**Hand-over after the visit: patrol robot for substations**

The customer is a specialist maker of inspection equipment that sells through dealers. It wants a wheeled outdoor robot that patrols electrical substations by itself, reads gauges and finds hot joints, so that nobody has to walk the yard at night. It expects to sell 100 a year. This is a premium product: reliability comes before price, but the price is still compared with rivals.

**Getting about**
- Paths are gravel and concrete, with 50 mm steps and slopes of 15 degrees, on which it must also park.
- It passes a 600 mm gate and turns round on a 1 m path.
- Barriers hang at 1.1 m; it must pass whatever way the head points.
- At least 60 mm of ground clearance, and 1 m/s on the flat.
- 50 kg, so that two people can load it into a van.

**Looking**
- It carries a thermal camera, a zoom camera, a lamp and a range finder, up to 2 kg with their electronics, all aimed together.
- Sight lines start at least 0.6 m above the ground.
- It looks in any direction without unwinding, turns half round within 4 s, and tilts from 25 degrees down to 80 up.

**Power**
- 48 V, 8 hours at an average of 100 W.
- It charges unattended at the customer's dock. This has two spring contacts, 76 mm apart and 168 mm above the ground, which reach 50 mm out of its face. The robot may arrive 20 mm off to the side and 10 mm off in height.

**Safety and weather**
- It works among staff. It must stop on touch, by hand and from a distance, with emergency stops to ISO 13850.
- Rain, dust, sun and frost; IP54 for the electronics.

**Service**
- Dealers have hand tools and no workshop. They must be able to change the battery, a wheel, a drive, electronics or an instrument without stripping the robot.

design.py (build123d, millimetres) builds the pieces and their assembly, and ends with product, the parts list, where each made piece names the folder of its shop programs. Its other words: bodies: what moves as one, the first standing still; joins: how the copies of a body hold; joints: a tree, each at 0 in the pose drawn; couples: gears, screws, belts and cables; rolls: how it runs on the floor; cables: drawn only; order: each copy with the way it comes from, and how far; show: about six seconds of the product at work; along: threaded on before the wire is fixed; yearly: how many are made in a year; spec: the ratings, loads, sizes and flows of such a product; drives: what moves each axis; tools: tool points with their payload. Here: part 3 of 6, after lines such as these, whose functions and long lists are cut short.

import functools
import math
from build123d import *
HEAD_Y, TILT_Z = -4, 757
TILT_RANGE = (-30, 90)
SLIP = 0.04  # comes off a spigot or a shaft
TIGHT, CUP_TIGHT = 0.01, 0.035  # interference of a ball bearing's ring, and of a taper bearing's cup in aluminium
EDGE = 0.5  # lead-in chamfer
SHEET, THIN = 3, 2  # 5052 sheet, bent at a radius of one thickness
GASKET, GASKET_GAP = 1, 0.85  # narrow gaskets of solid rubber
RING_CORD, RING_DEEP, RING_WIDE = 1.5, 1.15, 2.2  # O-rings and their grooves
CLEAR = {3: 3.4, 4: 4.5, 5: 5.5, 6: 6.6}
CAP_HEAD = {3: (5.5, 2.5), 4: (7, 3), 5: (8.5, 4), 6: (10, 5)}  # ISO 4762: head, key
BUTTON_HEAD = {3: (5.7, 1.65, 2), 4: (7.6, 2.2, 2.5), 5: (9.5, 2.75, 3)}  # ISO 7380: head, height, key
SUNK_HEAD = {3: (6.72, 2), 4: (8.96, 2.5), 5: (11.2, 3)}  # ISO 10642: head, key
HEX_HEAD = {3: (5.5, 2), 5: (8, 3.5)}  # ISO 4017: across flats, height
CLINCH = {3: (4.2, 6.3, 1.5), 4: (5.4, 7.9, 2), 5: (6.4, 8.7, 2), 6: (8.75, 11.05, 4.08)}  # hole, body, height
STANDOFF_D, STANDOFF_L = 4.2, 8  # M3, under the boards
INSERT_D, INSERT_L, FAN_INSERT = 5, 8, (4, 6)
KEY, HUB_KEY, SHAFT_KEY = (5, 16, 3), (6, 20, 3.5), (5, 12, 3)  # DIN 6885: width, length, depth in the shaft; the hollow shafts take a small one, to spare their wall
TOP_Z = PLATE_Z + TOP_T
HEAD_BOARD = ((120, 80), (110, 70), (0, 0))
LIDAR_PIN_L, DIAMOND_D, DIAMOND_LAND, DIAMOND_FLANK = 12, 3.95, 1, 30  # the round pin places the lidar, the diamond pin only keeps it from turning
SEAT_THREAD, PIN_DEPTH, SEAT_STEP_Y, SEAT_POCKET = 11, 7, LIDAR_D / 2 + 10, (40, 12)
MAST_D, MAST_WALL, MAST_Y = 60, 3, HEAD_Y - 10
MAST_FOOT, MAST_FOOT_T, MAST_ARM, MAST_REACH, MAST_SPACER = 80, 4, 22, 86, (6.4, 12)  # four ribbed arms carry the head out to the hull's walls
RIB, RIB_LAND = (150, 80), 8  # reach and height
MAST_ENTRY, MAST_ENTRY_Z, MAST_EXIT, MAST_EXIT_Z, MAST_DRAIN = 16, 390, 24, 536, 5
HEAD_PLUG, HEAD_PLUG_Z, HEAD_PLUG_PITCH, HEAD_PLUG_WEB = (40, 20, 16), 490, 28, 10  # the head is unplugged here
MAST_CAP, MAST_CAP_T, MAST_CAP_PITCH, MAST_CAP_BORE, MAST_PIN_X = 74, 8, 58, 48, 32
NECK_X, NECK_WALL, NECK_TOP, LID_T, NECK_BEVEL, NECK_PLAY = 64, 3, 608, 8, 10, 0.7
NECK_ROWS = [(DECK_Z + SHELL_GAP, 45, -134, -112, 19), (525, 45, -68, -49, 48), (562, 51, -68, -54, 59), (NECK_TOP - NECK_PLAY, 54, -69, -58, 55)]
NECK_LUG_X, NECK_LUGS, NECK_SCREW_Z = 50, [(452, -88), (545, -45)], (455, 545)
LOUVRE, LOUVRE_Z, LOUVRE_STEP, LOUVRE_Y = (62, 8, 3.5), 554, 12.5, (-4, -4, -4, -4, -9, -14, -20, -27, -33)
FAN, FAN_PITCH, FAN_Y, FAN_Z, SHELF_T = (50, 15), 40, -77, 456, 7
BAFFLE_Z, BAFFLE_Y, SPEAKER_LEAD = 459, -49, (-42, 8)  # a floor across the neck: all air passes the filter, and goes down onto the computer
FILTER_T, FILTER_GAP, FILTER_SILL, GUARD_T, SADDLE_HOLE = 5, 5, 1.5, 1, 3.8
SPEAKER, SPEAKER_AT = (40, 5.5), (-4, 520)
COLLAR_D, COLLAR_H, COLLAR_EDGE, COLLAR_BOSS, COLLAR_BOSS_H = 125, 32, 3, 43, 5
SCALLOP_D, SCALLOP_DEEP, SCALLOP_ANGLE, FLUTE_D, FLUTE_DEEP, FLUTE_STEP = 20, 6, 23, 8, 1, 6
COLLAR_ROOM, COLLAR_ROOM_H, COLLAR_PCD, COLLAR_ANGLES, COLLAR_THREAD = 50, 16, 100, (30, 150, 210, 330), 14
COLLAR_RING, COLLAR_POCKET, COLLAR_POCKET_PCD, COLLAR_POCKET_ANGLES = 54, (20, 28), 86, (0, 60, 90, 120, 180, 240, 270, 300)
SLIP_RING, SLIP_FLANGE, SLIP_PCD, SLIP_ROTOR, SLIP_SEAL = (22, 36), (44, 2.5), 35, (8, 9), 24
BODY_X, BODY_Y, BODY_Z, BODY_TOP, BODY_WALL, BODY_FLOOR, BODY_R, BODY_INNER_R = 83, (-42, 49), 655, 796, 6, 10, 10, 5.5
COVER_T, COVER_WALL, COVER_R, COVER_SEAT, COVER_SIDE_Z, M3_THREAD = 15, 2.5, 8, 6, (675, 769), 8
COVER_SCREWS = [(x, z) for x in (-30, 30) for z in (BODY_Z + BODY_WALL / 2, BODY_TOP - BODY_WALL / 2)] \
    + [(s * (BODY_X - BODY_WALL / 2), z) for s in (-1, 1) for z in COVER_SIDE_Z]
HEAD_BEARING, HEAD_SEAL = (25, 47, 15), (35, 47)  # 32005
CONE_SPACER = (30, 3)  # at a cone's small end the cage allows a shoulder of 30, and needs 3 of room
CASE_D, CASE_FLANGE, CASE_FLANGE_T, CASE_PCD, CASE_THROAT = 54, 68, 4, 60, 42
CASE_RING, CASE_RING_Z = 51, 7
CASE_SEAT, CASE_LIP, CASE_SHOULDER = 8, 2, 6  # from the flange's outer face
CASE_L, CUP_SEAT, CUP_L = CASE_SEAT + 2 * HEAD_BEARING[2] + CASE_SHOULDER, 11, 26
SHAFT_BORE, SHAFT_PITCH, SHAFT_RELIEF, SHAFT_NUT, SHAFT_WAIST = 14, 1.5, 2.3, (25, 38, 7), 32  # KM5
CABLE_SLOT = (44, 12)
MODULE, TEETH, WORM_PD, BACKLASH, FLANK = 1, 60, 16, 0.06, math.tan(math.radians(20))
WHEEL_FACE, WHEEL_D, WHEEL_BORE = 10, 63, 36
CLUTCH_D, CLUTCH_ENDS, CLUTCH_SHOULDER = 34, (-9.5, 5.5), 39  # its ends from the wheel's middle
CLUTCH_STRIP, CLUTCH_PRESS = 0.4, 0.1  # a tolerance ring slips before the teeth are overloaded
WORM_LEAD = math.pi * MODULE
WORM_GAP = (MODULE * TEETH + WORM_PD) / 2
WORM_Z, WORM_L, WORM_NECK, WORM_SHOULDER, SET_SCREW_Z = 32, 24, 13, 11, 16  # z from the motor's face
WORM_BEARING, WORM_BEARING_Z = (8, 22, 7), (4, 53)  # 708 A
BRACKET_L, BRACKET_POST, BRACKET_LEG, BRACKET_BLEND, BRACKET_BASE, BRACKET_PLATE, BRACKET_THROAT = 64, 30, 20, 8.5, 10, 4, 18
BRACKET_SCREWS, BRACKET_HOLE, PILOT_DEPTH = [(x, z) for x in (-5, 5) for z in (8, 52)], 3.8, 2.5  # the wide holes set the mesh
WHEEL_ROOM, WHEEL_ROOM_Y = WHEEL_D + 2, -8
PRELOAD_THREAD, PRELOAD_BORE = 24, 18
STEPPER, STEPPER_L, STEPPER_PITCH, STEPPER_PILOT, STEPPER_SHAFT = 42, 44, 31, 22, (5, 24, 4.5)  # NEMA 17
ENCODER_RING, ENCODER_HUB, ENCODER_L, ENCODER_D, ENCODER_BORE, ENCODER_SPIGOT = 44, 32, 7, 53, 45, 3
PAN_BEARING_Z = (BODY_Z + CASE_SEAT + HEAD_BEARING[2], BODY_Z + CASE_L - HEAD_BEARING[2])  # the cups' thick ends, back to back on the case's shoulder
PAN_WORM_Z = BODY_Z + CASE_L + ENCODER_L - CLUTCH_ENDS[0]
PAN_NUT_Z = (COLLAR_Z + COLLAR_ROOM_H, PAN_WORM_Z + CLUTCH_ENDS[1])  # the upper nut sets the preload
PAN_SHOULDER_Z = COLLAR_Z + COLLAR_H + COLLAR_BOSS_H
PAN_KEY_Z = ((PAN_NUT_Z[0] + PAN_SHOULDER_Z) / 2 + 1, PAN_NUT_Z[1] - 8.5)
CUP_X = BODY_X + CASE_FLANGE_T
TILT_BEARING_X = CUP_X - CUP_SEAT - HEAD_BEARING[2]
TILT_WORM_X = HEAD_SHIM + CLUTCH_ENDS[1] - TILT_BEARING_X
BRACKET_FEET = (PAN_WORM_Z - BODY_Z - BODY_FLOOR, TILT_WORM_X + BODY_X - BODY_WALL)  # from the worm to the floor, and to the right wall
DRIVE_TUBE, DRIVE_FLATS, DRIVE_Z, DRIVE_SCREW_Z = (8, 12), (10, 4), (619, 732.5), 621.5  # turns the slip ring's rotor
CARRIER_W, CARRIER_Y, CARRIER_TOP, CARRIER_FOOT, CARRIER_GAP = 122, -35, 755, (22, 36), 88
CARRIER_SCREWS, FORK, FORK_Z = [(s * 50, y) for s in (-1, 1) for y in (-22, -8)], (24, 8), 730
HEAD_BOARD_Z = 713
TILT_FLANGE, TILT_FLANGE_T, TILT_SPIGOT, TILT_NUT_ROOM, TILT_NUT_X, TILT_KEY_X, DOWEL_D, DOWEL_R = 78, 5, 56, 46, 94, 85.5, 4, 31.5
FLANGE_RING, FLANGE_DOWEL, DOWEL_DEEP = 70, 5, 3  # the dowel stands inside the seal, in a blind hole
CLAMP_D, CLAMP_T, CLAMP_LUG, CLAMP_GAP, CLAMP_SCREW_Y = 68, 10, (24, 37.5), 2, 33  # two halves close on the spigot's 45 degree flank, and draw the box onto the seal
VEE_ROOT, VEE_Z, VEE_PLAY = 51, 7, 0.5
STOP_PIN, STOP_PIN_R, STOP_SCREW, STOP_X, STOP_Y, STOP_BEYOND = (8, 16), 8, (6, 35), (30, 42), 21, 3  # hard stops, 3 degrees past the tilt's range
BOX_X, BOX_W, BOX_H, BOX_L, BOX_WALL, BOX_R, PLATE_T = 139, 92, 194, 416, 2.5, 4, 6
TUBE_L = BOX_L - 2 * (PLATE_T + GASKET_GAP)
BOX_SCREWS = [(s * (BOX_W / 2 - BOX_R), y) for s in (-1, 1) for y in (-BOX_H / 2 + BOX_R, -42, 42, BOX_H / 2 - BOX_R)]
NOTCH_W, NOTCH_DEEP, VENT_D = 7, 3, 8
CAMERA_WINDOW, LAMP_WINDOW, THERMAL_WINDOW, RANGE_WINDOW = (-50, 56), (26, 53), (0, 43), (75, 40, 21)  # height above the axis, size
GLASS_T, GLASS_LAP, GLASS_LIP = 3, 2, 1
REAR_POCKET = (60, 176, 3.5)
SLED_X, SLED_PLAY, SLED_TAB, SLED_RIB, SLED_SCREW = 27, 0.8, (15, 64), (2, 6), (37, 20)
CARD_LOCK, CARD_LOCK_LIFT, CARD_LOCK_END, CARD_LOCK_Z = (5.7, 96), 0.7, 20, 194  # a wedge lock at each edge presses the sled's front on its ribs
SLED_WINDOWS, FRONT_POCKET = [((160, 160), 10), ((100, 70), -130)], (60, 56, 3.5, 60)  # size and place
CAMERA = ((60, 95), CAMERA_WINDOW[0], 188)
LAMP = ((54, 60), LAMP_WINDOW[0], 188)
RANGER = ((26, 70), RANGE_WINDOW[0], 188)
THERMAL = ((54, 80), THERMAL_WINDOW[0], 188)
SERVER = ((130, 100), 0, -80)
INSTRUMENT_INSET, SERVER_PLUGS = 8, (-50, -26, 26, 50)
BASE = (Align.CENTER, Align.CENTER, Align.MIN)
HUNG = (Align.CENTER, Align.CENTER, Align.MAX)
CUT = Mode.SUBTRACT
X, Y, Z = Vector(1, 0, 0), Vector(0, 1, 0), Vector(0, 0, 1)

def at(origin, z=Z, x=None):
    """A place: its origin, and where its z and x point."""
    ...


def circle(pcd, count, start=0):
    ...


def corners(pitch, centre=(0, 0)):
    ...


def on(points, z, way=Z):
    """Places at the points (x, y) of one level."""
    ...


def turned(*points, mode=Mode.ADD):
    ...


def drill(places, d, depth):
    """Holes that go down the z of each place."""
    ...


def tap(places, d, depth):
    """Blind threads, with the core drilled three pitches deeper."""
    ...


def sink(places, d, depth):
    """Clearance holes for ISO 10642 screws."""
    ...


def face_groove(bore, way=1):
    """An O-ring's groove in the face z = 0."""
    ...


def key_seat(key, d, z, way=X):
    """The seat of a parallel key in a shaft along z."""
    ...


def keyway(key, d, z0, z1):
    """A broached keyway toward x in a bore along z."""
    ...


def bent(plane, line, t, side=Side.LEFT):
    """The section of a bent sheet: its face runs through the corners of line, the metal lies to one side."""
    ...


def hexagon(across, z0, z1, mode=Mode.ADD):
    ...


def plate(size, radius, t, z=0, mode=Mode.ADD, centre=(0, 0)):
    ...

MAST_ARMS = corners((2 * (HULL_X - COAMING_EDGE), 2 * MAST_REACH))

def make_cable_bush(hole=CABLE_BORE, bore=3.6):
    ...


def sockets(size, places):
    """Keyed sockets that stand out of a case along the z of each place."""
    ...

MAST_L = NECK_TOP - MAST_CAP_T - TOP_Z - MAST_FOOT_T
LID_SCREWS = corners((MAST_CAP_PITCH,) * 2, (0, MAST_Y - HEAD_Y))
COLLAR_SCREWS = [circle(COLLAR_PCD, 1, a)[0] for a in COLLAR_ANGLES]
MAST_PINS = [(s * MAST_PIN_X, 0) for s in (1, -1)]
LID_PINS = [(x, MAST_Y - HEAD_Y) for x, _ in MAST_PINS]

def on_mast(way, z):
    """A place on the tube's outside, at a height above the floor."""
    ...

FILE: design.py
MAST_THREADS = [*(on_mast(Y, z) for z in NECK_SCREW_Z), *(on_mast(X, HEAD_PLUG_Z + s * HEAD_PLUG_PITCH / 2) for s in (-1, 1))]
MAST_HOLES = {MAST_ENTRY: [on_mast(Y, MAST_ENTRY_Z), on_mast(X, HEAD_PLUG_Z)], MAST_EXIT: [on_mast(X, MAST_EXIT_Z)],
              MAST_DRAIN: [on_mast(Y, TOP_Z + MAST_FOOT_T + MAST_DRAIN + 2)]}


def make_mast_bush():
    return make_cable_bush(MAST_ENTRY, MAST_ENTRY - 3)


def make_mast_tube():
    with BuildPart() as tube:
        Cylinder(MAST_D / 2, MAST_L, align=BASE)
        Hole(MAST_D / 2 - MAST_WALL)
        drill(MAST_THREADS, 3, 2 * MAST_WALL)
        for d, places in MAST_HOLES.items():
            drill(places, d, 3 * MAST_WALL)
    return tube.part


def make_mast_foot():
    with BuildPart() as foot:
        with BuildSketch() as outline:
            Circle(MAST_FOOT / 2)
            for point in MAST_ARMS[:2]:
                SlotCenterPoint((0, 0), point, MAST_ARM)
            fillet(outline.vertices().filter_by(lambda v: abs(math.hypot(v.X, v.Y) - MAST_FOOT / 2) < 0.01 and abs(v.Y) > 1), 6)
        extrude(amount=MAST_FOOT_T)
        drill(on(MAST_ARMS, MAST_FOOT_T), CLEAR[6], MAST_FOOT_T)
    return foot.part


def make_mast_rib():
    (reach, height), r = RIB, MAST_D / 2
    with BuildPart() as rib:
        with BuildSketch(Plane.XZ):
            Polygon((r, 0), (reach, 0), (reach, RIB_LAND), (r + RIB_LAND, height), (r, height), align=None)
        extrude(amount=SHEET / 2, both=True)
    return rib.part


def make_mast_flange():
    with BuildPart() as flange:
        plate((MAST_CAP,) * 2, 8, MAST_CAP_T)
        drill(on(corners((MAST_CAP_PITCH,) * 2), MAST_CAP_T), CLEAR[5], MAST_CAP_T)
        drill(on(MAST_PINS, MAST_CAP_T), DOWEL_D, MAST_CAP_T)
        Hole(MAST_CAP_BORE / 2)
    return flange.part


HEAD_PLUG_SCREWS = on([(s * HEAD_PLUG_PITCH / 2, 0) for s in (-1, 1)], HEAD_PLUG_WEB)
HEAD_PLUG_MOUTH = at((HEAD_PLUG[0] / 2 + 6, 0, HEAD_PLUG[2] - 7), X)


def make_head_plug():
    with BuildPart() as block:
        plate(HEAD_PLUG[:2], 2, HEAD_PLUG[2])
        with Locations(HEAD_PLUG_MOUTH):
            Cylinder(6, 6, align=HUNG)
        drill(HEAD_PLUG_SCREWS, CLEAR[3], HEAD_PLUG_WEB)
        drill([p * Rot(180, 0, 0) for p in HEAD_PLUG_SCREWS], 6, HEAD_PLUG[2])
    return block.part


def neck_section(row, inset=0, y0=0):
    _, x, front, knee, rear = row
    slant = 1.25 * inset
    left = [(x - inset / 2, front + slant), (NECK_X - inset, knee + inset / 2), (NECK_X - inset, rear - inset / 2), (NECK_X - NECK_BEVEL - inset / 2, rear + NECK_BEVEL - inset)]
    return [(s * u, v - y0) for s in (1, -1) for u, v in left[::s]]


def neck_loft(outline):
    with BuildPart() as body:
        for row in NECK_ROWS:
            with BuildSketch(Plane.XY.offset(row[0])):
                Polygon(*outline(row), align=None)
        loft(ruled=True)
    return body.part


def neck_wall(row, front):
    """The wall of the front piece or of the main cover; they part at the crease behind the front bevels."""
    outer, inner = neck_section(row), neck_section(row, NECK_WALL)
    if front:
        return [outer[k] for k in (6, 7, 0, 1)] + [inner[k] for k in (1, 0, 7, 6)]
    step = lambda ring: [(u, v + 0.3 * (k in (0, 5))) for k, (u, v) in enumerate(ring[1:7])]
    return step(outer) + step(inner)[::-1]


def neck_lugs(way):
    return [at((s * NECK_LUG_X, y, z), way) for z, y in NECK_LUGS for s in (1, -1)]


def make_louvre_hood():
    length, height, proud = LOUVRE
    with BuildPart() as hood:
        with BuildSketch(Plane.YZ.offset(-1)) as outline:
            Rectangle(length, height, align=(Align.CENTER, Align.MIN))
            fillet(outline.vertices().group_by(Axis.Y)[-1], height - 2.5)
            fillet(outline.vertices().group_by(Axis.Y)[0], 2)
        extrude(amount=proud + 1)
        split(bisect_by=Plane((proud, 0, 2), z_dir=(height - 2, 0, proud - 0.5)), keep=Keep.BOTTOM)
    return hood.part


def make_neck_cover():
    louvres = [at((s * NECK_X, y, LOUVRE_Z - k * LOUVRE_STEP), Z, X * s) for s in (1, -1) for k, y in enumerate(LOUVRE_Y)]
    saddles = [at((0, MAST_Y + MAST_D / 2 + 3, z), Y) for z in NECK_SCREW_Z]
    with BuildPart() as inside:
        for z, y in NECK_LUGS:  # lugs for the front piece
            with Locations(*[(s * (NECK_LUG_X + 4), y, z) for s in (1, -1)]):
                Box(18, 6, 12, align=(Align.CENTER, Align.MIN, Align.CENTER))
            with Locations(*[(s * (NECK_X - 4), y + 6, z) for s in (1, -1)]):
                Box(6, 8, 12, align=(Align.CENTER, Align.MIN, Align.CENTER))
        with Locations(*[p * Pos(0, 0, -3) for p in saddles]):
            Cylinder(7, 60, align=BASE)
        with Locations(at((NECK_WALL - NECK_X - 1, *SPEAKER_AT), X)):
            Cylinder(SPEAKER[0] / 2 + 2, SPEAKER[1] + 2, align=BASE)
        with BuildSketch(Plane.XY.offset(BAFFLE_Z)):  # the floor behind the fan, slotted for the mast and the speaker's lead
            with Locations((0, BAFFLE_Y + 0.3)):
                Rectangle(2 * NECK_X, 2 * NECK_X, align=(Align.CENTER, Align.MIN))
            SlotCenterPoint((0, BAFFLE_Y), (0, MAST_Y), MAST_D + 1, mode=CUT)
            with Locations((SPEAKER_LEAD[0], SPEAKER_AT[0])):
                Circle(SPEAKER_LEAD[1] / 2, mode=CUT)
        extrude(amount=NECK_WALL)
        add(neck_loft(lambda row: neck_section(row, 1)), mode=Mode.INTERSECT)
    with BuildPart() as cover:
        add(neck_loft(lambda row: neck_wall(row, False)))
        add(inside.part)
        with Locations(*louvres):
            add(make_louvre_hood())
        with Locations(*[p * Pos(0, 0, -1) * Rot(0, 35, 0) for p in louvres]):
            Box(12, LOUVRE[0] - 12, 2, mode=CUT)
        drill([at((NECK_WALL - NECK_X + SPEAKER[1] + 1, *SPEAKER_AT), X)], SPEAKER[0] + 0.4, SPEAKER[1])
        drill([at((NECK_WALL - NECK_X + 1, *SPEAKER_AT), X)], SPEAKER[0] - 4, 1)
        drill(saddles, SADDLE_HOLE, 6.5)
        drill([p * Pos(0, 0, 6) for p in neck_lugs(Y)], CLEAR[4], 6.5)
        with Locations(*saddles, *[p * Pos(0, 0, 6) for p in neck_lugs(Y)]):  # ways for the driver
            Cylinder(4.2, 200, align=BASE, mode=CUT)
    return cover.part


def make_neck_front():
    with BuildPart() as inside:
        with Locations(*neck_lugs(Y)):
            Cylinder(5, 30, align=HUNG)
        with Locations((0, FAN_Y + FAN[0] / 2 + 3, FAN_Z)):  # the fan's shelf
            Box(FAN[0] + 6, 80, SHELF_T + FILTER_GAP + 2, align=(Align.CENTER, Align.MAX, Align.MIN))
        add(neck_loft(lambda row: neck_section(row, 1)), mode=Mode.INTERSECT)
    with BuildPart() as floor:
        with Locations((0, BAFFLE_Y, BAFFLE_Z)):
            Box(2 * (NECK_X - NECK_WALL - 0.3), 2 * NECK_X, NECK_WALL, align=(Align.CENTER, Align.MAX, Align.MIN))
        add(neck_loft(lambda row: neck_section(row, 1)), mode=Mode.INTERSECT)
    with BuildPart() as front:
        add(neck_loft(lambda row: neck_wall(row, True)))
        add(inside.part)
        add(floor.part)
        drill(neck_lugs(Y), INSERT_D, INSERT_L + 1)
        drill(on([(0, FAN_Y)], FAN_Z + SHELF_T + FILTER_GAP + 2), FAN[0] - 3, SHELF_T + FILTER_GAP + 2)
        for length, sill in ((FAN[0], 0), (2 * FAN[0], FILTER_SILL)):  # the filter mat slides in from behind, over a sill
            with Locations((0, FAN_Y - FAN[0] / 2, FAN_Z + SHELF_T + sill)):
                Box(FAN[0], length, FILTER_GAP - sill, align=(Align.CENTER, Align.MIN, Align.MIN), mode=CUT)
        drill(on(corners((FAN_PITCH,) * 2, (0, FAN_Y)), FAN_Z + SHELF_T), FAN_INSERT[0], SHELF_T)
    return front.part


def make_fan():
    with BuildPart() as fan:
        plate((FAN[0],) * 2, 3, FAN[1])
        Hole(FAN[0] / 2 - 1.5)
        Cylinder(13, FAN[1], align=BASE)
        with Locations((0, 0, FAN[1] / 2)), PolarLocations(18, 7):
            Box(12, 11, 1, rotation=(35, 0, 0))
        drill(on(corners((FAN_PITCH,) * 2), FAN[1]), CLEAR[3], FAN[1])
    return fan.part


def make_air_filter():
    with BuildPart() as mat:
        plate((FAN[0],) * 2, 3, FILTER_T)
    return mat.part


def make_fan_guard():
    with BuildPart() as guard:
        plate((FAN[0],) * 2, 3, GUARD_T)
        for d in (12, 22, 32, 42):
            turned((d - 4, 0), (d + 4, 0), (d + 4, GUARD_T), (d - 4, GUARD_T), mode=CUT)
        for turn in (0, 90):
            Box(FAN[0], 1.5, GUARD_T, rotation=(0, 0, turn), align=BASE)
        drill(on(corners((FAN_PITCH,) * 2), GUARD_T), CLEAR[3], GUARD_T)
    return guard.part


def make_speaker():
    with BuildPart() as speaker:
        turned((0, 1.5), (SPEAKER[0] - 4, 0), (SPEAKER[0], 0), (SPEAKER[0], 2.5), (20, 3.5), (20, SPEAKER[1]), (0, SPEAKER[1]))
    return speaker.part


def make_neck_lid():
    with BuildPart() as lid:
        with BuildSketch():
            Polygon(*neck_section(NECK_ROWS[-1], 0, HEAD_Y), align=None)
        extrude(amount=LID_T, dir=Z)
        Hole(SLIP_RING[0] / 2 + 0.25)
        drill(on(COLLAR_SCREWS, LID_T), CLEAR[6], LID_T)
        drill(on(circle(SLIP_PCD, 3, 90), LID_T), 3, LID_T)
        drill(on(LID_SCREWS, LID_T), 5, LID_T)
        drill(on(LID_PINS, LID_T), DOWEL_D + 0.1, LID_T)
    return lid.part


def make_slip_ring():
    with BuildPart() as stator:
        turned((0, -SLIP_RING[1]), (SLIP_RING[0], -SLIP_RING[1], 1), (SLIP_RING[0], 0), (SLIP_FLANGE[0], 0), SLIP_FLANGE,
               (SLIP_ROTOR[0] + 0.1, SLIP_FLANGE[1]), (SLIP_ROTOR[0] + 0.1, -20), (0, -20))
        drill(on(circle(SLIP_PCD, 3, 90), SLIP_FLANGE[1]), CLEAR[3], SLIP_FLANGE[1])
        face_groove(SLIP_SEAL)
    return stator.part

def make_slip_ring_rotor():
    with BuildPart() as rotor:
        turned((0, -19.9), (SLIP_ROTOR[0], -19.9), (SLIP_ROTOR[0], SLIP_FLANGE[1] + SLIP_ROTOR[1]), (0, SLIP_FLANGE[1] + SLIP_ROTOR[1]))
    return rotor.part


def make_drive_tube():
    """It carries the rotor's leads up the standing pan shaft, and a fork on the head turns it by its flats."""
    (bore, d), (z0, z1) = DRIVE_TUBE, DRIVE_Z
    with BuildPart() as tube:
        turned((bore + SLIP, z0, 0.3), (d, z0, 0.3), (d, z1, EDGE), (bore + SLIP, z1, 0.3))
        with Locations(*[(s * (DRIVE_FLATS[0] + d) / 2, 0, z1) for s in (-1, 1)]):
            Box(d, d, DRIVE_FLATS[1], align=HUNG, mode=CUT)
        drill([at((d / 2, 0, DRIVE_SCREW_Z), X)], 3, d / 2)
    return tube.part


COLLAR_POCKETS = [circle(COLLAR_POCKET_PCD, 1, a)[0] for a in COLLAR_POCKET_ANGLES]
SCALLOPS = [p for s in (-1, 1) for p in circle(COLLAR_D + SCALLOP_D - 2 * SCALLOP_DEEP, 4, 45 + s * SCALLOP_ANGLE)]
FLUTES = [p for k in range(-2, 3) for p in circle(COLLAR_D + FLUTE_D - 2 * FLUTE_DEEP, 4, k * FLUTE_STEP * 0.8)]


def make_collar():
    d, top = HEAD_BEARING[0], COLLAR_H + COLLAR_BOSS_H
    with BuildPart() as collar:
        turned((COLLAR_ROOM, 0, EDGE), (COLLAR_D, 0, EDGE), (COLLAR_D, COLLAR_H, COLLAR_EDGE), (COLLAR_BOSS, COLLAR_H), (COLLAR_BOSS, top, EDGE),
               (d, top, EDGE), (d, COLLAR_ROOM_H, EDGE), (COLLAR_ROOM, COLLAR_ROOM_H))
        drill(on(SCALLOPS, COLLAR_H), SCALLOP_D, COLLAR_H)
        drill(on(FLUTES, COLLAR_H), FLUTE_D, COLLAR_H)
        drill(on(COLLAR_POCKETS, 0, -Z), *COLLAR_POCKET)
        keyway(SHAFT_KEY, d, COLLAR_ROOM_H, top)
        face_groove(COLLAR_RING)
        tap(on(COLLAR_SCREWS, 0, -Z), 6, COLLAR_THREAD)
    return collar.part


# ================================================================ centre body: origin on the pan axis at floor level
BODY_SIZE, BODY_MID = (2 * BODY_X, BODY_TOP - BODY_Z), (0, (BODY_TOP + BODY_Z) / 2)
WORM_UNITS = [at((WORM_Z, WORM_GAP, PAN_WORM_Z), -X, -Y), at((TILT_WORM_X, WORM_GAP, TILT_Z - WORM_Z), Z, -Y)]
CUPS = [at((s * CUP_X, 0, TILT_Z), X * -s) for s in (1, -1)]
BRACKET_BOLTS = [[unit * at((x, -foot - wall, z), -Y) for x, z in BRACKET_SCREWS] for unit, foot, wall in zip(WORM_UNITS, BRACKET_FEET, (BODY_FLOOR, BODY_WALL))]
STOP_SCREWS = [(STOP_X[0], -STOP_Y), (STOP_X[1], STOP_Y)]
# on the tilt shaft: each pin lies level at its end of the range, under its screw
STOP_PINS = [Rot(0, 0, angle) * at((STOP_PIN_R, 0, x), X) for x, angle in zip(STOP_X, (180 + TILT_RANGE[1] + STOP_BEYOND, TILT_RANGE[0] - STOP_BEYOND))]


def body_room():
    with BuildSketch() as room:
        with Locations((0, BODY_MID[1] + (BODY_FLOOR - BODY_WALL) / 2)):
            RectangleRounded(BODY_SIZE[0] - 2 * BODY_WALL, BODY_SIZE[1] - BODY_WALL - BODY_FLOOR, BODY_INNER_R)
    return room.sketch


def frame_profile():
    with BuildSketch() as section:
        with Locations(BODY_MID):
            RectangleRounded(*BODY_SIZE, BODY_R)
        add(body_room(), mode=CUT)
    return section.sketch


def make_centre_frame():
    with BuildPart() as frame:
        extrude(Plane.XZ.offset(-BODY_Y[1]) * frame_profile(), BODY_Y[1] - BODY_Y[0])
        floor = at((0, 0, BODY_Z), -Z)
        drill([floor], CASE_FLANGE + 0.5, CASE_FLANGE_T)
        sides = [(at((s * BODY_X, 0, TILT_Z), X * s), BODY_WALL) for s in (1, -1)]
        for face, wall in ((floor * Pos(0, 0, -CASE_FLANGE_T), BODY_FLOOR - CASE_FLANGE_T), *sides):
            with Locations(face):
                CounterSinkHole(CASE_D / 2, CASE_D / 2 + EDGE, wall, 90)
            drill([face * Pos(*p) for p in circle(CASE_PCD, 6)], 3, wall)
        drill(BRACKET_BOLTS[0], BRACKET_HOLE, BODY_FLOOR)
        drill(BRACKET_BOLTS[1], BRACKET_HOLE, BODY_WALL)
        drill(on(STOP_SCREWS, BODY_TOP), STOP_SCREW[0], BODY_WALL)
        sink(on(CARRIER_SCREWS, BODY_Z, -Z), 3, BODY_FLOOR)
        tap([at((x, y, z), Y * s) for s, y in zip((-1, 1), BODY_Y) for x, z in COVER_SCREWS], 3, M3_THREAD)
    return frame.part


COVER_HOLES = [(x, z - BODY_MID[1]) for x, z in COVER_SCREWS]


def cover_room():
    """The hollow of a cover, less a boss at each screw; those at the sides run into the corners."""
    with BuildSketch() as room:
        Rectangle(BODY_SIZE[0] - 2 * BODY_WALL + 1, BODY_SIZE[1] - 2 * BODY_WALL)
        for x, y in COVER_HOLES:
            SlotCenterPoint((x, math.copysign(BODY_SIZE[1], y)), (x, y), NOTCH_W + 3, mode=CUT)
        fillet(room.vertices().filter_by(lambda v: abs(v.X) > BODY_X - BODY_WALL or abs(v.Y) > BODY_SIZE[1] / 2 - BODY_WALL - 0.1), 4.5)
    return room.sketch


def notch_way(point, size):
    """From a screw out through the nearest edge or corner."""
    gap_x, gap_y = size[0] / 2 - abs(point[0]), size[1] / 2 - abs(point[1])
    return Vector(math.copysign(gap_x < gap_y + 0.1, point[0]), math.copysign(gap_y < gap_x + 0.1, point[1])).normalized()


def edge_notches(points, size, z, depth):
    """Open pockets for screw heads."""
    with BuildSketch(Plane.XY.offset(z)) as notches:
        for point in points:
            SlotCenterPoint(Vector(point) + notch_way(point, size) * 5, point, NOTCH_W)
    extrude(notches.sketch, -depth, mode=CUT)


def make_body_cover():
    with BuildPart() as cover:
        plate(BODY_SIZE, BODY_R, COVER_T)
        fillet(cover.edges().group_by(Axis.Z)[-1], COVER_R)
        extrude(cover_room(), COVER_T - COVER_WALL, mode=CUT)
        edge_notches(COVER_HOLES, BODY_SIZE, COVER_T, COVER_T - COVER_SEAT)
        drill(on(COVER_HOLES, COVER_SEAT), CLEAR[3], COVER_SEAT)
    return cover.part


def make_body_gasket():
    with BuildPart() as gasket:
        plate(BODY_SIZE, BODY_R, GASKET)
        extrude(cover_room(), GASKET, mode=CUT)
        drill(on(COVER_HOLES, GASKET), CLEAR[3], GASKET)
    return gasket.part


CASE_GROOVE = (CASE_D - 2 * RING_DEEP, CASE_RING_Z - RING_WIDE / 2, CASE_RING_Z + RING_WIDE / 2)


def case_outline(shoulder, length):
    """What the pan case and the bearing cups share: seal bore, flange, barrel with its O-ring's groove, and a shoulder between two heights."""
    bore, barrel, (floor, z0, z1) = HEAD_BEARING[1] - CUP_TIGHT, CASE_D - SLIP, CASE_GROOVE
    return [(bore, shoulder[1]), (CASE_THROAT, shoulder[1]), (CASE_THROAT, shoulder[0]), (bore, shoulder[0]), (bore, 0, EDGE), (CASE_FLANGE, 0, 0.3),
            (CASE_FLANGE, CASE_FLANGE_T), (barrel, CASE_FLANGE_T), (barrel, z0), (floor, z0), (floor, z1), (barrel, z1), (barrel, length, EDGE), (bore, length, EDGE)]


def make_pan_case():
    with BuildPart() as case:
        turned(*case_outline([z - BODY_Z for z in PAN_BEARING_Z], CASE_L))
        sink(on(circle(CASE_PCD, 6), 0, -Z), 3, CASE_FLANGE_T)
    return case.part


def make_bearing_cup():
    with BuildPart() as cup:
        turned(*case_outline((CUP_SEAT - CASE_LIP, CUP_SEAT), CUP_L))
        sink(on(circle(CASE_PCD, 6), 0, -Z), 3, CASE_FLANGE_T)
    return cup.part


def threaded_end(seat, way):
    """The corners of a shaft's M25 end, from the relief under its nut's seat outward."""
    d, end = HEAD_BEARING[0], seat + way * (SHAFT_NUT[2] + 1.5)
    return [(d - SLIP, seat - way * 2.5), (d - SHAFT_RELIEF, seat - way * 2.5), (d - SHAFT_RELIEF, seat + way * 0.5), (d - SLIP, seat + way * 0.5), (d - SLIP, end, 1), (SHAFT_BORE, end, 1)]


def make_pan_shaft():
    d = HEAD_BEARING[0] - SLIP
    with BuildPart() as shaft:
        turned(*threaded_end(PAN_NUT_Z[0], -1)[::-1], (d, PAN_SHOULDER_Z), (HEAD_SEAL[0], PAN_SHOULDER_Z, 1), (HEAD_SEAL[0], BODY_Z + CASE_SEAT, 1),
               (d, BODY_Z + CASE_SEAT), *threaded_end(PAN_NUT_Z[1], 1))
        for z in PAN_KEY_Z:
            key_seat(SHAFT_KEY, HEAD_BEARING[0], z)
    return shaft.part


TILT_WAIST = (TILT_WORM_X - CLUTCH_ENDS[0], TILT_BEARING_X - ENCODER_L)
TILT_KEYS = (-TILT_KEY_X, TILT_WORM_X + 1.5, TILT_KEY_X)
STOP_HOLES = [pin * Pos(0, 0, SHAFT_WAIST / 2 - STOP_PIN_R) for pin in STOP_PINS]


def make_tilt_shaft():
    d = HEAD_BEARING[0] - SLIP
    with BuildPart() as shaft:
        turned(*threaded_end(-TILT_NUT_X, -1)[::-1], (d, TILT_WAIST[0]), (SHAFT_WAIST, TILT_WAIST[0], EDGE), (SHAFT_WAIST, TILT_WAIST[1], EDGE),
               (d, TILT_WAIST[1]), *threaded_end(TILT_NUT_X, 1))
        for z in TILT_KEYS:
            key_seat(SHAFT_KEY, HEAD_BEARING[0], z)
        with BuildSketch(Plane((0, 0, 0), x_dir=Z, z_dir=X)):  # the cables' way in
            SlotOverall(*CABLE_SLOT)
        extrude(amount=SHAFT_WAIST, mode=CUT)
        drill(STOP_HOLES, STOP_PIN[0], SHAFT_WAIST / 2 - STOP_PIN[0] / 2)
    return shaft.part


def make_clutch_hub():
    """Keyed to its shaft, and held endwise by the shaft's nut; the worm wheel can slip round it."""
    d, (z0, z1) = HEAD_BEARING[0], CLUTCH_ENDS
    with BuildPart() as hub:
        turned((d, z0, EDGE), (CLUTCH_D, z0, EDGE), (CLUTCH_D, z0 + 2), (CLUTCH_SHOULDER, z0 + 2), (CLUTCH_SHOULDER, -WHEEL_FACE / 2), (CLUTCH_D, -WHEEL_FACE / 2),
               (CLUTCH_D, z1, 1), (d, z1, EDGE))
        keyway(SHAFT_KEY, d, z0, z1)
    return hub.part


def make_tolerance_ring():
    crest = (WHEEL_BORE - CLUTCH_D) / 2 - CLUTCH_STRIP / 2 + CLUTCH_PRESS
    with BuildPart() as ring:
        with BuildSketch():
            Circle(CLUTCH_D / 2 + CLUTCH_STRIP)
            with PolarLocations(CLUTCH_D / 2 + CLUTCH_STRIP / 2, 24):
                Ellipse(crest, 1.8)
                Ellipse(crest - CLUTCH_STRIP, 1.2, mode=CUT)
            Circle(CLUTCH_D / 2 - 0.02, mode=CUT)
        extrude(amount=WHEEL_FACE / 2, both=True)
    return ring.part


WORM_OD, WORM_ROOT = WORM_PD + 2 * MODULE, WORM_PD - 2.5 * MODULE
WORM_TIP = WORM_LEAD / 2 - 2.5 * MODULE * FLANK  # width of the groove's floor


def wheel_flank(z, depth, side):
    """The point of a wheel's tooth gap, z from its middle plane, that touches the worm's flank at a depth under the pitch line."""
    pitch_r, u, screw = MODULE * TEETH / 2, WORM_PD / 2 + depth, MODULE / 2
    r = math.hypot(u, z)
    along = screw * math.atan2(z, u) + side * (WORM_LEAD / 4 + BACKLASH / 2 - (r - WORM_PD / 2) * FLANK)
    contact = depth / (screw * z / r ** 2 + side * FLANK * u / r)
    return Vector(pitch_r - depth, contact).rotate(Axis.Z, math.degrees((along - contact) / pitch_r))


def make_worm_wheel():
    """Throated: rim and teeth wrap the worm, and bear on it along lines across their width."""
    half = WHEEL_FACE / 2
    with BuildPart() as gap:
        for z in (k * (half + 0.2) / 2 for k in range(-2, 3)):
            root, tip = math.sqrt((WORM_PD / 2 + 1.25 * MODULE) ** 2 - z ** 2) - WORM_PD / 2, -(1.2 + 0.03 * z ** 2) * MODULE
            with BuildSketch(Plane.XY.offset(z)):
                with BuildLine():
                    left, right = (ThreePointArc(*(wheel_flank(z, depth, side) for depth in (root, (root + tip) / 2, tip))) for side in (-1, 1))
                    Line(left @ 0, right @ 0)
                    Line(left @ 1, right @ 1)
                make_face()
        loft()
    with BuildPart() as wheel:
        turned((WHEEL_BORE, -half, EDGE), (WHEEL_D, -half), (WHEEL_D, half), (WHEEL_BORE, half, EDGE))
        Torus(WORM_GAP, WORM_PD / 2 - MODULE, mode=CUT)
        with PolarLocations(0, TEETH, 180 / TEETH):
            add(gap.part, mode=CUT)
    return wheel.part


def worm_blank(stock=0):
    """stock: left on the journals, which are ground after hardening."""
    (d, _, width), (first, second) = WORM_BEARING, WORM_BEARING_Z
    d += TIGHT / 2 + 2 * stock
    z0, z1, end, bevel = WORM_Z - WORM_L / 2, WORM_Z + WORM_L / 2, second + width, (WORM_OD - WORM_NECK) / 2
    with BuildPart() as blank:
        turned((STEPPER_SHAFT[0] + 0.02, first, 0.3), (d, first, 0.3 + stock), (d, first + width), (WORM_SHOULDER, first + width),
               (WORM_NECK, first + width + 1), (WORM_NECK, z0), (WORM_OD, z0 + bevel), (WORM_OD, z1 - bevel), (WORM_NECK, z1), (WORM_NECK, second - 1),
               (WORM_SHOULDER, second), (d, second), (d, end, 0.3 + stock), (0, end), (0, STEPPER_SHAFT[1] + 1), (STEPPER_SHAFT[0] + 0.02, STEPPER_SHAFT[1] + 1))
    return blank.part


def make_worm():
    """Its thread is hardened and polished, its journals are ground, and the mesh is packed with synthetic worm-gear grease."""
    top = WORM_TIP + (WORM_OD + 0.2 - WORM_ROOT) * FLANK
    with BuildPart() as turn:
        with BuildLine() as helix:
            Helix(WORM_LEAD, WORM_LEAD, WORM_PD / 2)
        with BuildSketch(Plane.XZ):
            Polygon((WORM_ROOT / 2, -WORM_TIP / 2), (WORM_OD / 2 + 0.1, -top / 2), (WORM_OD / 2 + 0.1, top / 2), (WORM_ROOT / 2, WORM_TIP / 2), align=None)
        sweep(path=helix.wire(), is_frenet=True)
    with BuildPart() as worm:
        add(worm_blank())
        for k in range(-5, 4):
            add(Pos(0, 0, WORM_Z + (k + 0.25) * WORM_LEAD) * Rot(0, 0, 90) * turn.part, mode=CUT)
        drill([at((0, WORM_NECK / 2, SET_SCREW_Z), Y)], 3, WORM_NECK / 2)
    return worm.part


def bracket_post(foot):
    with BuildSketch() as post:
        Circle(BRACKET_POST / 2)
        Rectangle(BRACKET_LEG, foot, align=(Align.CENTER, Align.MAX))
        fillet(post.vertices().filter_by_position(Axis.Y, -BRACKET_POST / 2, -1), BRACKET_BLEND)
    return post.sketch


def worm_bracket(foot):
    """z along the worm from the motor's face, x toward the wheel; it stands on its -y face."""
    (_, bore, width), (first, second) = WORM_BEARING, WORM_BEARING_Z
    with BuildPart() as bracket:
        extrude(bracket_post(foot), BRACKET_L)
        with Locations((0, BRACKET_BASE - foot, first + width)):  # the gap between the two posts
            Box(STEPPER, foot + STEPPER, second - first - width, align=(Align.CENTER, Align.MIN, Align.MIN), mode=CUT)
        with Locations((0, -foot, 0)):  # motor plate
            Box(STEPPER, foot + STEPPER / 2, BRACKET_PLATE, align=(Align.CENTER, Align.MIN, Align.MIN))
        with Locations((0, -foot, BRACKET_L)):  # clears the frame's inside corner
            Box(STEPPER, 2 * BODY_INNER_R, 2 * BODY_INNER_R, mode=CUT)
        drill([at((WORM_GAP, STEPPER, WORM_Z), Y)], WHEEL_ROOM, STEPPER - WHEEL_ROOM_Y)
        end, face = at((0, 0, BRACKET_L)), at((0, 0, 0), -Z)
        drill([end], bore - TIGHT, BRACKET_L - first)
        drill([end], PRELOAD_THREAD, BRACKET_L - second - width + 0.5)
        drill([face], BRACKET_THROAT, first)
        drill([face], STEPPER_PILOT + 0.1, PILOT_DEPTH)
        drill(on(corners((STEPPER_PITCH,) * 2), BRACKET_PLATE), CLEAR[3], BRACKET_PLATE)
        tap([at((x, -foot, z), -Y) for x, z in BRACKET_SCREWS], 3, M3_THREAD)
    return bracket.part


def make_pan_bracket():
    return worm_bracket(BRACKET_FEET[0])


def make_worm_bracket():
    return worm_bracket(BRACKET_FEET[1])


def make_preload_cup():
    length = BRACKET_L - WORM_BEARING_Z[1] - WORM_BEARING[2]
    with BuildPart() as cup:
        turned((PRELOAD_BORE, 0), (PRELOAD_THREAD, 0, 0.7), (PRELOAD_THREAD, length, 0.7), (0, length), (0, 1), (PRELOAD_BORE, 1))
        hexagon(6, 1, length, CUT)
    return cup.part


def make_stepper():
    with BuildPart() as motor:
        Box(STEPPER, STEPPER, STEPPER_L, align=HUNG)
        chamfer(motor.edges().filter_by(Axis.Z), 4.5)
        Cylinder(STEPPER_PILOT / 2, 2, align=BASE)
        drill(on([(0, 0)], 2), STEPPER_SHAFT[0] + 0.1, STEPPER_L - 2)
        drill(on(corners((STEPPER_PITCH,) * 2), 0), 3, 4.5)
        sockets((14, 6, 3), [at((0, STEPPER / 2, 14 - STEPPER_L), Y)])
    return motor.part


def make_stepper_shaft():
    d, length, flat = STEPPER_SHAFT
    with BuildPart() as shaft:
        turned((0, 4.1 - STEPPER_L), (d, 4.1 - STEPPER_L), (d, length, 0.3), (0, length))
        with Locations((0, flat - d / 2, length)):
            Box(d, d, 15, align=(Align.CENTER, Align.MIN, Align.MAX), mode=CUT)
    return shaft.part


def make_encoder_ring():
    with BuildPart() as ring:
        turned((HEAD_BEARING[0], 0), (ENCODER_HUB, 0), (ENCODER_HUB, ENCODER_L / 2), (ENCODER_RING, ENCODER_L / 2), (ENCODER_RING, ENCODER_L), (HEAD_BEARING[0], ENCODER_L))
    return ring.part


def make_encoder_reader():
    """Its spigot is pressed into the end of the bearing's bore."""
    with BuildPart() as reader:
        turned((ENCODER_BORE, -ENCODER_SPIGOT), (HEAD_BEARING[1], -ENCODER_SPIGOT, 0.3), (HEAD_BEARING[1], 0), (ENCODER_D, 0), (ENCODER_D, ENCODER_L, EDGE), (ENCODER_BORE, ENCODER_L))
    return reader.part


def make_board_carrier():
    """Upright behind the head's board, on two feet; between its two horns a fork reaches back to the slip ring's drive tube."""
    floor, w, slot = BODY_Z + BODY_FLOOR, CARRIER_W, DRIVE_FLATS[0] + 0.3
    knee, neck = floor + 3 * THIN, FORK_Z - 2 * THIN
    with BuildPart() as carrier:
        with BuildSketch(Plane.XZ.offset(-CARRIER_Y)):
            with Locations((0, knee)):
                Rectangle(w, CARRIER_TOP - knee, align=(Align.CENTER, Align.MIN))
            with Locations((0, neck)):
                Rectangle(CARRIER_GAP, CARRIER_TOP - neck, align=(Align.CENTER, Align.MIN), mode=CUT)
            with Locations((0, (knee + neck) / 2)):
                RectangleRounded(CARRIER_GAP, (neck - knee) / 2, 5, mode=CUT)
            with Locations(*corners(HEAD_BOARD[1], (0, HEAD_BOARD_Z))):
                Circle(STANDOFF_D / 2, mode=CUT)
        extrude(amount=-THIN)
        for x in (-w / 2, w / 2 - CARRIER_FOOT[0]):
            extrude(bent(Plane.YZ.offset(x), [(CARRIER_Y, knee), (CARRIER_Y, floor), (CARRIER_Y + CARRIER_FOOT[1], floor)], THIN), CARRIER_FOOT[0], dir=X)
        extrude(bent(Plane.YZ, [(CARRIER_Y, neck), (CARRIER_Y, FORK_Z + THIN), (FORK[1], FORK_Z + THIN)], THIN, Side.RIGHT), FORK[0] / 2, both=True)
        plate((slot, 2 * FORK[1] + slot), 2, THIN, FORK_Z, CUT, (0, slot / 2))
        drill(on(CARRIER_SCREWS, floor + THIN), CLINCH[3][0], THIN)
    return carrier.part


# ================================================================ sensor boxes: x outward, z toward the front
BOX_FACE = BOX_X - BOX_W / 2
DOWEL_AT, FLANGE_Z = (0, -DOWEL_R), (CUP_X - CUP_SEAT + CONE_SPACER[1] - BOX_FACE, BOX_WALL + CLAMP_T)
# the groove of the spigot: its shoulder stays under the wall's inner face, so that the clamp bears on the wall
VEE = [(TILT_SPIGOT - SLIP, BOX_WALL - VEE_PLAY), (VEE_ROOT, BOX_WALL - VEE_PLAY), (VEE_ROOT, VEE_Z), (TILT_SPIGOT - SLIP, VEE_Z + (TILT_SPIGOT - SLIP - VEE_ROOT) / 2)]


def make_tilt_flange():
    """z outward from the box's inner face. Its nut is tightened in the open, before the box is pushed onto the spigot."""
    d, boss, (start, end), seat = HEAD_BEARING[0], HEAD_SEAL[0], FLANGE_Z, TILT_NUT_X - BOX_FACE
    with BuildPart() as flange:
        turned((d, start, EDGE), (boss, start, 1), (boss, -TILT_FLANGE_T), (TILT_FLANGE, -TILT_FLANGE_T, EDGE), (TILT_FLANGE, 0, EDGE),
               (TILT_SPIGOT - SLIP, 0), *VEE, (TILT_SPIGOT - SLIP, end, 1), (TILT_NUT_ROOM, end, EDGE), (TILT_NUT_ROOM, seat), (d, seat, EDGE))
        keyway(SHAFT_KEY, d, start, seat)
        face_groove(FLANGE_RING, -1)
        drill(on([DOWEL_AT], 0), DOWEL_D, DOWEL_DEEP)
        drill(on([DOWEL_AT], 0), DOWEL_D - 0.2, DOWEL_DEEP + 0.5)
    return flange.part


CLAMP_SCREW, CLAMP_THREAD = (at((CLAMP_LUG[0], s * CLAMP_SCREW_Y, CLAMP_T / 2), X) for s in (1, -1))
CLAMP_BORES = (VEE_ROOT + 2 * VEE_PLAY, TILT_SPIGOT + 2 * VEE_PLAY)
CLAMP_FLANK = [(d, VEE_Z - BOX_WALL + (d - VEE_ROOT) / 2) for d in CLAMP_BORES]


def clamp_outline():
    with BuildSketch() as outline:
        Circle(CLAMP_D / 2)
        Rectangle(2 * CLAMP_LUG[0], 2 * CLAMP_LUG[1])
        split(bisect_by=Plane.YZ.offset(CLAMP_GAP / 2))
        fillet(outline.vertices().filter_by(lambda v: abs(v.X - CLAMP_LUG[0]) < 0.01 and abs(v.Y) < CLAMP_SCREW_Y), 4.5)
    return outline.sketch


def make_clamp_half():
    """It lies on the box's wall. Its screw lies along the box, so that a straight driver reaches one from each open end."""
    with BuildPart() as half:
        extrude(clamp_outline(), CLAMP_T, dir=Z)
        turned((0, 0), (CLAMP_BORES[0], 0), *CLAMP_FLANK, (CLAMP_BORES[1], CLAMP_T), (0, CLAMP_T), mode=CUT)
        drill([CLAMP_SCREW], CLEAR[4], CLAMP_LUG[0])
        drill([CLAMP_THREAD], 4, CLAMP_LUG[0])
    return half.part


def box_room(ribs=True):
    """The hollow of the box's profile, less its screw ports and the ribs between which the sled is wedged."""
    with BuildSketch() as room:
        Rectangle(BOX_W - 2 * BOX_WALL, BOX_H - 2 * BOX_WALL)
        with Locations(*[(x + math.copysign(BOX_R, x), y + math.copysign(BOX_R, y) * (abs(y) > BOX_H / 3)) for x, y in BOX_SCREWS]):
            for_port = 4 * BOX_R
            RectangleRounded(for_port, for_port / 2, BOX_R - 0.5, mode=CUT)
        with Locations(*corners((BOX_W, BOX_H))):
            RectangleRounded(for_port, for_port, BOX_R - 0.5, mode=CUT)
        if ribs:
            thrust = SLED_X + THIN + CARD_LOCK[0] + CARD_LOCK_LIFT
            for x0, x1 in ((SLED_X - SLED_RIB[0], SLED_X), (thrust, BOX_W / 2 - BOX_R)):
                with Locations(*[((x0 + x1) / 2, s * (BOX_H / 2 - BOX_WALL)) for s in (-1, 1)]):
                    Rectangle(x1 - x0, 2 * SLED_RIB[1], mode=CUT)
    return room.sketch


FLANGE_SEAT = at((-BOX_W / 2, 0, 0), X, -Z)


def box_profile(ribs=True):
    with BuildSketch() as section:
        RectangleRounded(BOX_W, BOX_H, BOX_R)
        add(box_room(ribs), mode=CUT)
    return section.sketch


def make_box_tube():
    outside = FLANGE_SEAT * Rot(180, 0, 0)
    with BuildPart() as tube:
        extrude(box_profile(), TUBE_L / 2, both=True)
        tap(on(BOX_SCREWS, TUBE_L / 2) + on(BOX_SCREWS, -TUBE_L / 2, -Z), 3, M3_THREAD)
        drill([outside], TILT_SPIGOT + 0.1, BOX_WALL)
        drill([outside * Pos(DOWEL_AT[0], -DOWEL_AT[1])], DOWEL_D + 0.1, BOX_WALL)
        drill([at((BOX_W / 2, 0, 0), X)], VENT_D, BOX_WALL)
    return tube.part


def make_box_gasket():
    with BuildPart() as gasket:
        extrude(box_profile(False), GASKET)
        drill(on(BOX_SCREWS, GASKET), CLEAR[3], GASKET)
    return gasket.part


def end_plate(round_windows=()):
    plate((BOX_W, BOX_H), BOX_R, PLATE_T)
    edge_notches(BOX_SCREWS, (BOX_W, BOX_H), PLATE_T, NOTCH_DEEP)
    drill(on(BOX_SCREWS, PLATE_T), CLEAR[3], PLATE_T)
    for y, d in round_windows:
        drill(on([(0, y)], PLATE_T), d, PLATE_T)
        drill(on([(0, y)], 0, -Z), d + 2 * GLASS_LAP + 0.4, PLATE_T - GLASS_LIP)


def make_left_front_plate():
    with BuildPart() as front:
        end_plate([THERMAL_WINDOW])
        for s in (-1, 1):
            plate(FRONT_POCKET[:2], 8, FRONT_POCKET[2], 0, CUT, (0, s * FRONT_POCKET[3]))
    return front.part


def make_right_front_plate():
    y, w, h = RANGE_WINDOW
    lap = 2 * GLASS_LAP + 0.4
    with BuildPart() as front:
        end_plate([CAMERA_WINDOW, LAMP_WINDOW])
        plate((w, h), 8, PLATE_T, 0, CUT, (0, y))
        plate((w + lap, h + lap), 8 + lap / 2, PLATE_T - GLASS_LIP, 0, CUT, (0, y))
    return front.part


SLED_SCREWS = [(SLED_SCREW[0], s * SLED_SCREW[1]) for s in (-1, 1)]


def make_rear_plate():
    with BuildPart() as rear:
        end_plate()
        plate(REAR_POCKET[:2], 8, REAR_POCKET[2], mode=CUT)
        drill(on(SLED_SCREWS, PLATE_T), CLEAR[3], PLATE_T)
    return rear.part


def instrument_holes(instrument):
    """(y, z) of its four M3 holes, in the side toward the sled."""
    (h, l), y, front = instrument
    return corners((h - 2 * INSTRUMENT_INSET, l - 2 * INSTRUMENT_INSET), (y, front - l / 2))


def sled(instruments, up):
    back, front, half = PLATE_T - BOX_L / 2, TUBE_L / 2 - 1, BOX_H / 2 - BOX_WALL - SLED_PLAY
    with BuildPart() as sheet:
        with BuildSketch(Plane.YZ.offset(SLED_X)) as web:
            with Locations((0, back + 3 * THIN)):
                Rectangle(2 * half, front - back - 3 * THIN, align=(Align.CENTER, Align.MIN))
            chamfer(web.vertices().group_by(Axis.Y)[-1], 3)
            for size, z in SLED_WINDOWS:
                with Locations((0, z)):
                    RectangleRounded(*size, 15, mode=CUT)
            with Locations(*[(up * y, z) for one in instruments for y, z in instrument_holes(one)]):
                Circle(CLEAR[3] / 2, mode=CUT)
        extrude(amount=THIN)
        extrude(bent(Plane.XZ, [(SLED_X, back + 3 * THIN), (SLED_X, back), (SLED_X + SLED_TAB[0], back)], THIN), SLED_TAB[1] / 2, both=True)
        drill(on(SLED_SCREWS, back + THIN), CLINCH[3][0], THIN)
    return sheet.part


def make_card_lock():
    """x from the sled's face. Its screw, turned from the box's open front, drives the end wedges up the middle one and against the rib."""
    (w, length), side = CARD_LOCK, (Align.MIN, Align.CENTER, Align.MAX)
    with BuildPart() as lock:
        with Locations((0, 0, -CARD_LOCK_END)):
            Box(w, w, length - 2 * CARD_LOCK_END, align=side)
        with Locations(*[(CARD_LOCK_LIFT, 0, z) for z in (0, CARD_LOCK_END - length)]):
            Box(w, w, CARD_LOCK_END, align=side)
        with Locations((w / 2, 0, 0)):
            Cylinder(2.25, 2.5, align=BASE)
        with BuildSketch(Plane.XY.offset(2.5)), Locations((w / 2, 0)):
            RegularPolygon(1, 6, major_radius=False)
        extrude(amount=-1.5, mode=CUT)
    return lock.part


def make_left_sled():
    return sled([THERMAL, SERVER], 1)


def make_right_sled():
    return sled([CAMERA, LAMP, RANGER, SERVER], -1)


def instrument(sizes, lens=0):
    """A bought instrument about its own axis, with the face of its case at z = 0."""
    (h, l), y0, front = sizes
    with BuildPart() as case:
        plate((2 * SLED_X, h), 3, -l)
        if lens:
            turned((0, 0), (lens, 0), (lens, 12, 1), (lens - 6, 12), (lens - 8, 10), (0, 11))
        drill([at((SLED_X, y - y0, z - front), X) for y, z in instrument_holes(sizes)], 3, 6)
        sockets((14, 8, 3), [at((0, 0, -l), -Z)] + ([] if lens else [at((0, y, 0)) for y in SERVER_PLUGS]))
    return case.part


def make_zoom_camera():
    return instrument(CAMERA, 50)


def make_lamp():
    return instrument(LAMP, 50)


def make_range_finder():
    return instrument(RANGER, 20)


def make_thermal_camera():
    return instrument(THERMAL, 40)


def make_video_server():
    return instrument(SERVER)


def make_round_glass(window):
    with BuildPart() as glass:
        Cylinder(window[1] / 2 + GLASS_LAP, GLASS_T, align=HUNG)
    return glass.part


def make_range_glass():
    with BuildPart() as glass:
        plate((RANGE_WINDOW[1] + 2 * GLASS_LAP, RANGE_WINDOW[2] + 2 * GLASS_LAP), 8 + GLASS_LAP, -GLASS_T)
    return glass.part


def make_window_heater(window):
    with BuildPart() as heater:
        Cylinder(window[1] / 2 + GLASS_LAP, 0.5, align=HUNG)
        Hole(window[1] / 2 - 2)
    return heater.part


def make_breather():
    with BuildPart() as vent:
        turned((0, -BOX_WALL - 1.5), (VENT_D + 3, -BOX_WALL - 1.5), (VENT_D + 3, -BOX_WALL), (VENT_D - 0.1, -BOX_WALL), (VENT_D - 0.1, -0.3, EDGE), (0, -0.3))
    return vent.part


# ================================================================ standard parts
@functools.cache
def make_screw(kind, d, length):
    """ISO 4017, 4762, 7380 or 10642; the face that bears lies at z = 0, or the top of a sunk head."""
    tip = [(0, -length), (d, -length, 0.1 * d)]
    with BuildPart() as screw:
        if kind == "ISO10642":
            head, key = SUNK_HEAD[d]
            turned(*tip, (d, (d - head) / 2), (head, 0), (0, 0))
            hexagon(key, -0.4 * d, 0, CUT)
        elif kind == "ISO4017":
            turned(*tip, (d, 0), (0, 0))
            hexagon(HEX_HEAD[d][0], 0, HEX_HEAD[d][1])
        elif kind == "ISO7380":
            head, high, key = BUTTON_HEAD[d]
            turned(*tip, (d, 0), (head, 0), (head, 0.15 * high), (0.8 * head, 0.65 * high), (0.5 * head, high), (0, high))
            hexagon(key, 0.35 * high, high, CUT)
        else:
            head, key = CAP_HEAD[round(d)]
            turned(*tip, (d, 0), (head, 0), (head, d, 0.08 * d), (0, d))
            hexagon(key, 0.45 * d, d, CUT)
    return screw.part

def make_set_screw(d=3, length=4):
    with BuildPart() as screw:
        turned((0, -length), (d, -length, 0.1 * d), (d, 0, 0.3), (0, 0))
        hexagon(d / 2, -d / 2, 0, CUT)
    return screw.part


@functools.cache
def make_clinch_nut(d):
    hole, body, high = CLINCH[d]
    with BuildPart() as nut:
        turned((d, -0.9), (hole, -0.9), (hole, 0), (body, 0), (body, high), (d, high))
    return nut.part


@functools.cache
def make_ring(bore, outside, z0, z1):
    with BuildPart() as ring:
        turned((bore, z0), (outside, z0), (outside, z1), (bore, z1))
    return ring.part


def make_hex_nut(d, across, high):
    with BuildPart() as nut:
        hexagon(across, 0, high)
        Hole(d / 2)
    return nut.part


def make_lock_nut(d, outside, high):
    with BuildPart() as nut:
        turned((d, 0), (outside, 0, high / 3), (outside, high, 0.3), (d, high))
        with PolarLocations(outside / 2, 4):
            Box(4, 4, 2 * high, mode=CUT)
    return nut.part


def make_key(key):
    with BuildPart() as bar:
        with BuildSketch():
            SlotOverall(key[1], key[0])
        extrude(amount=key[0])
    return bar.part


def make_dowel(d, length):
    with BuildPart() as pin:
        turned((0, 0), (d + TIGHT, 0, 0.1 * d), (d + TIGHT, length, 0.1 * d), (0, length))
    return pin.part


def make_diamond_pin():
    """A round shank, and a head that is relieved to two lands. It is pressed in with these along y, across the line to the round pin."""
    shank, lead, slope = DOWEL_D + TIGHT, 0.1 * DOWEL_D, math.tan(math.radians(DIAMOND_FLANK))
    apex = (math.sqrt(DIAMOND_D ** 2 - DIAMOND_LAND ** 2) + DIAMOND_LAND / slope) / 2
    with BuildPart() as pin:
        turned((0, 0), (shank, 0, lead), (shank, PIN_DEPTH), (DIAMOND_D, PIN_DEPTH), (DIAMOND_D, LIDAR_PIN_L, lead), (0, LIDAR_PIN_L))
        with BuildSketch(Plane.XY.offset(PIN_DEPTH)):
            Circle(DOWEL_D)
            Polygon((apex * slope, 0), (0, apex), (-apex * slope, 0), (0, -apex), align=None, mode=CUT)
        extrude(amount=LIDAR_PIN_L - PIN_DEPTH, mode=CUT)
    return pin.part
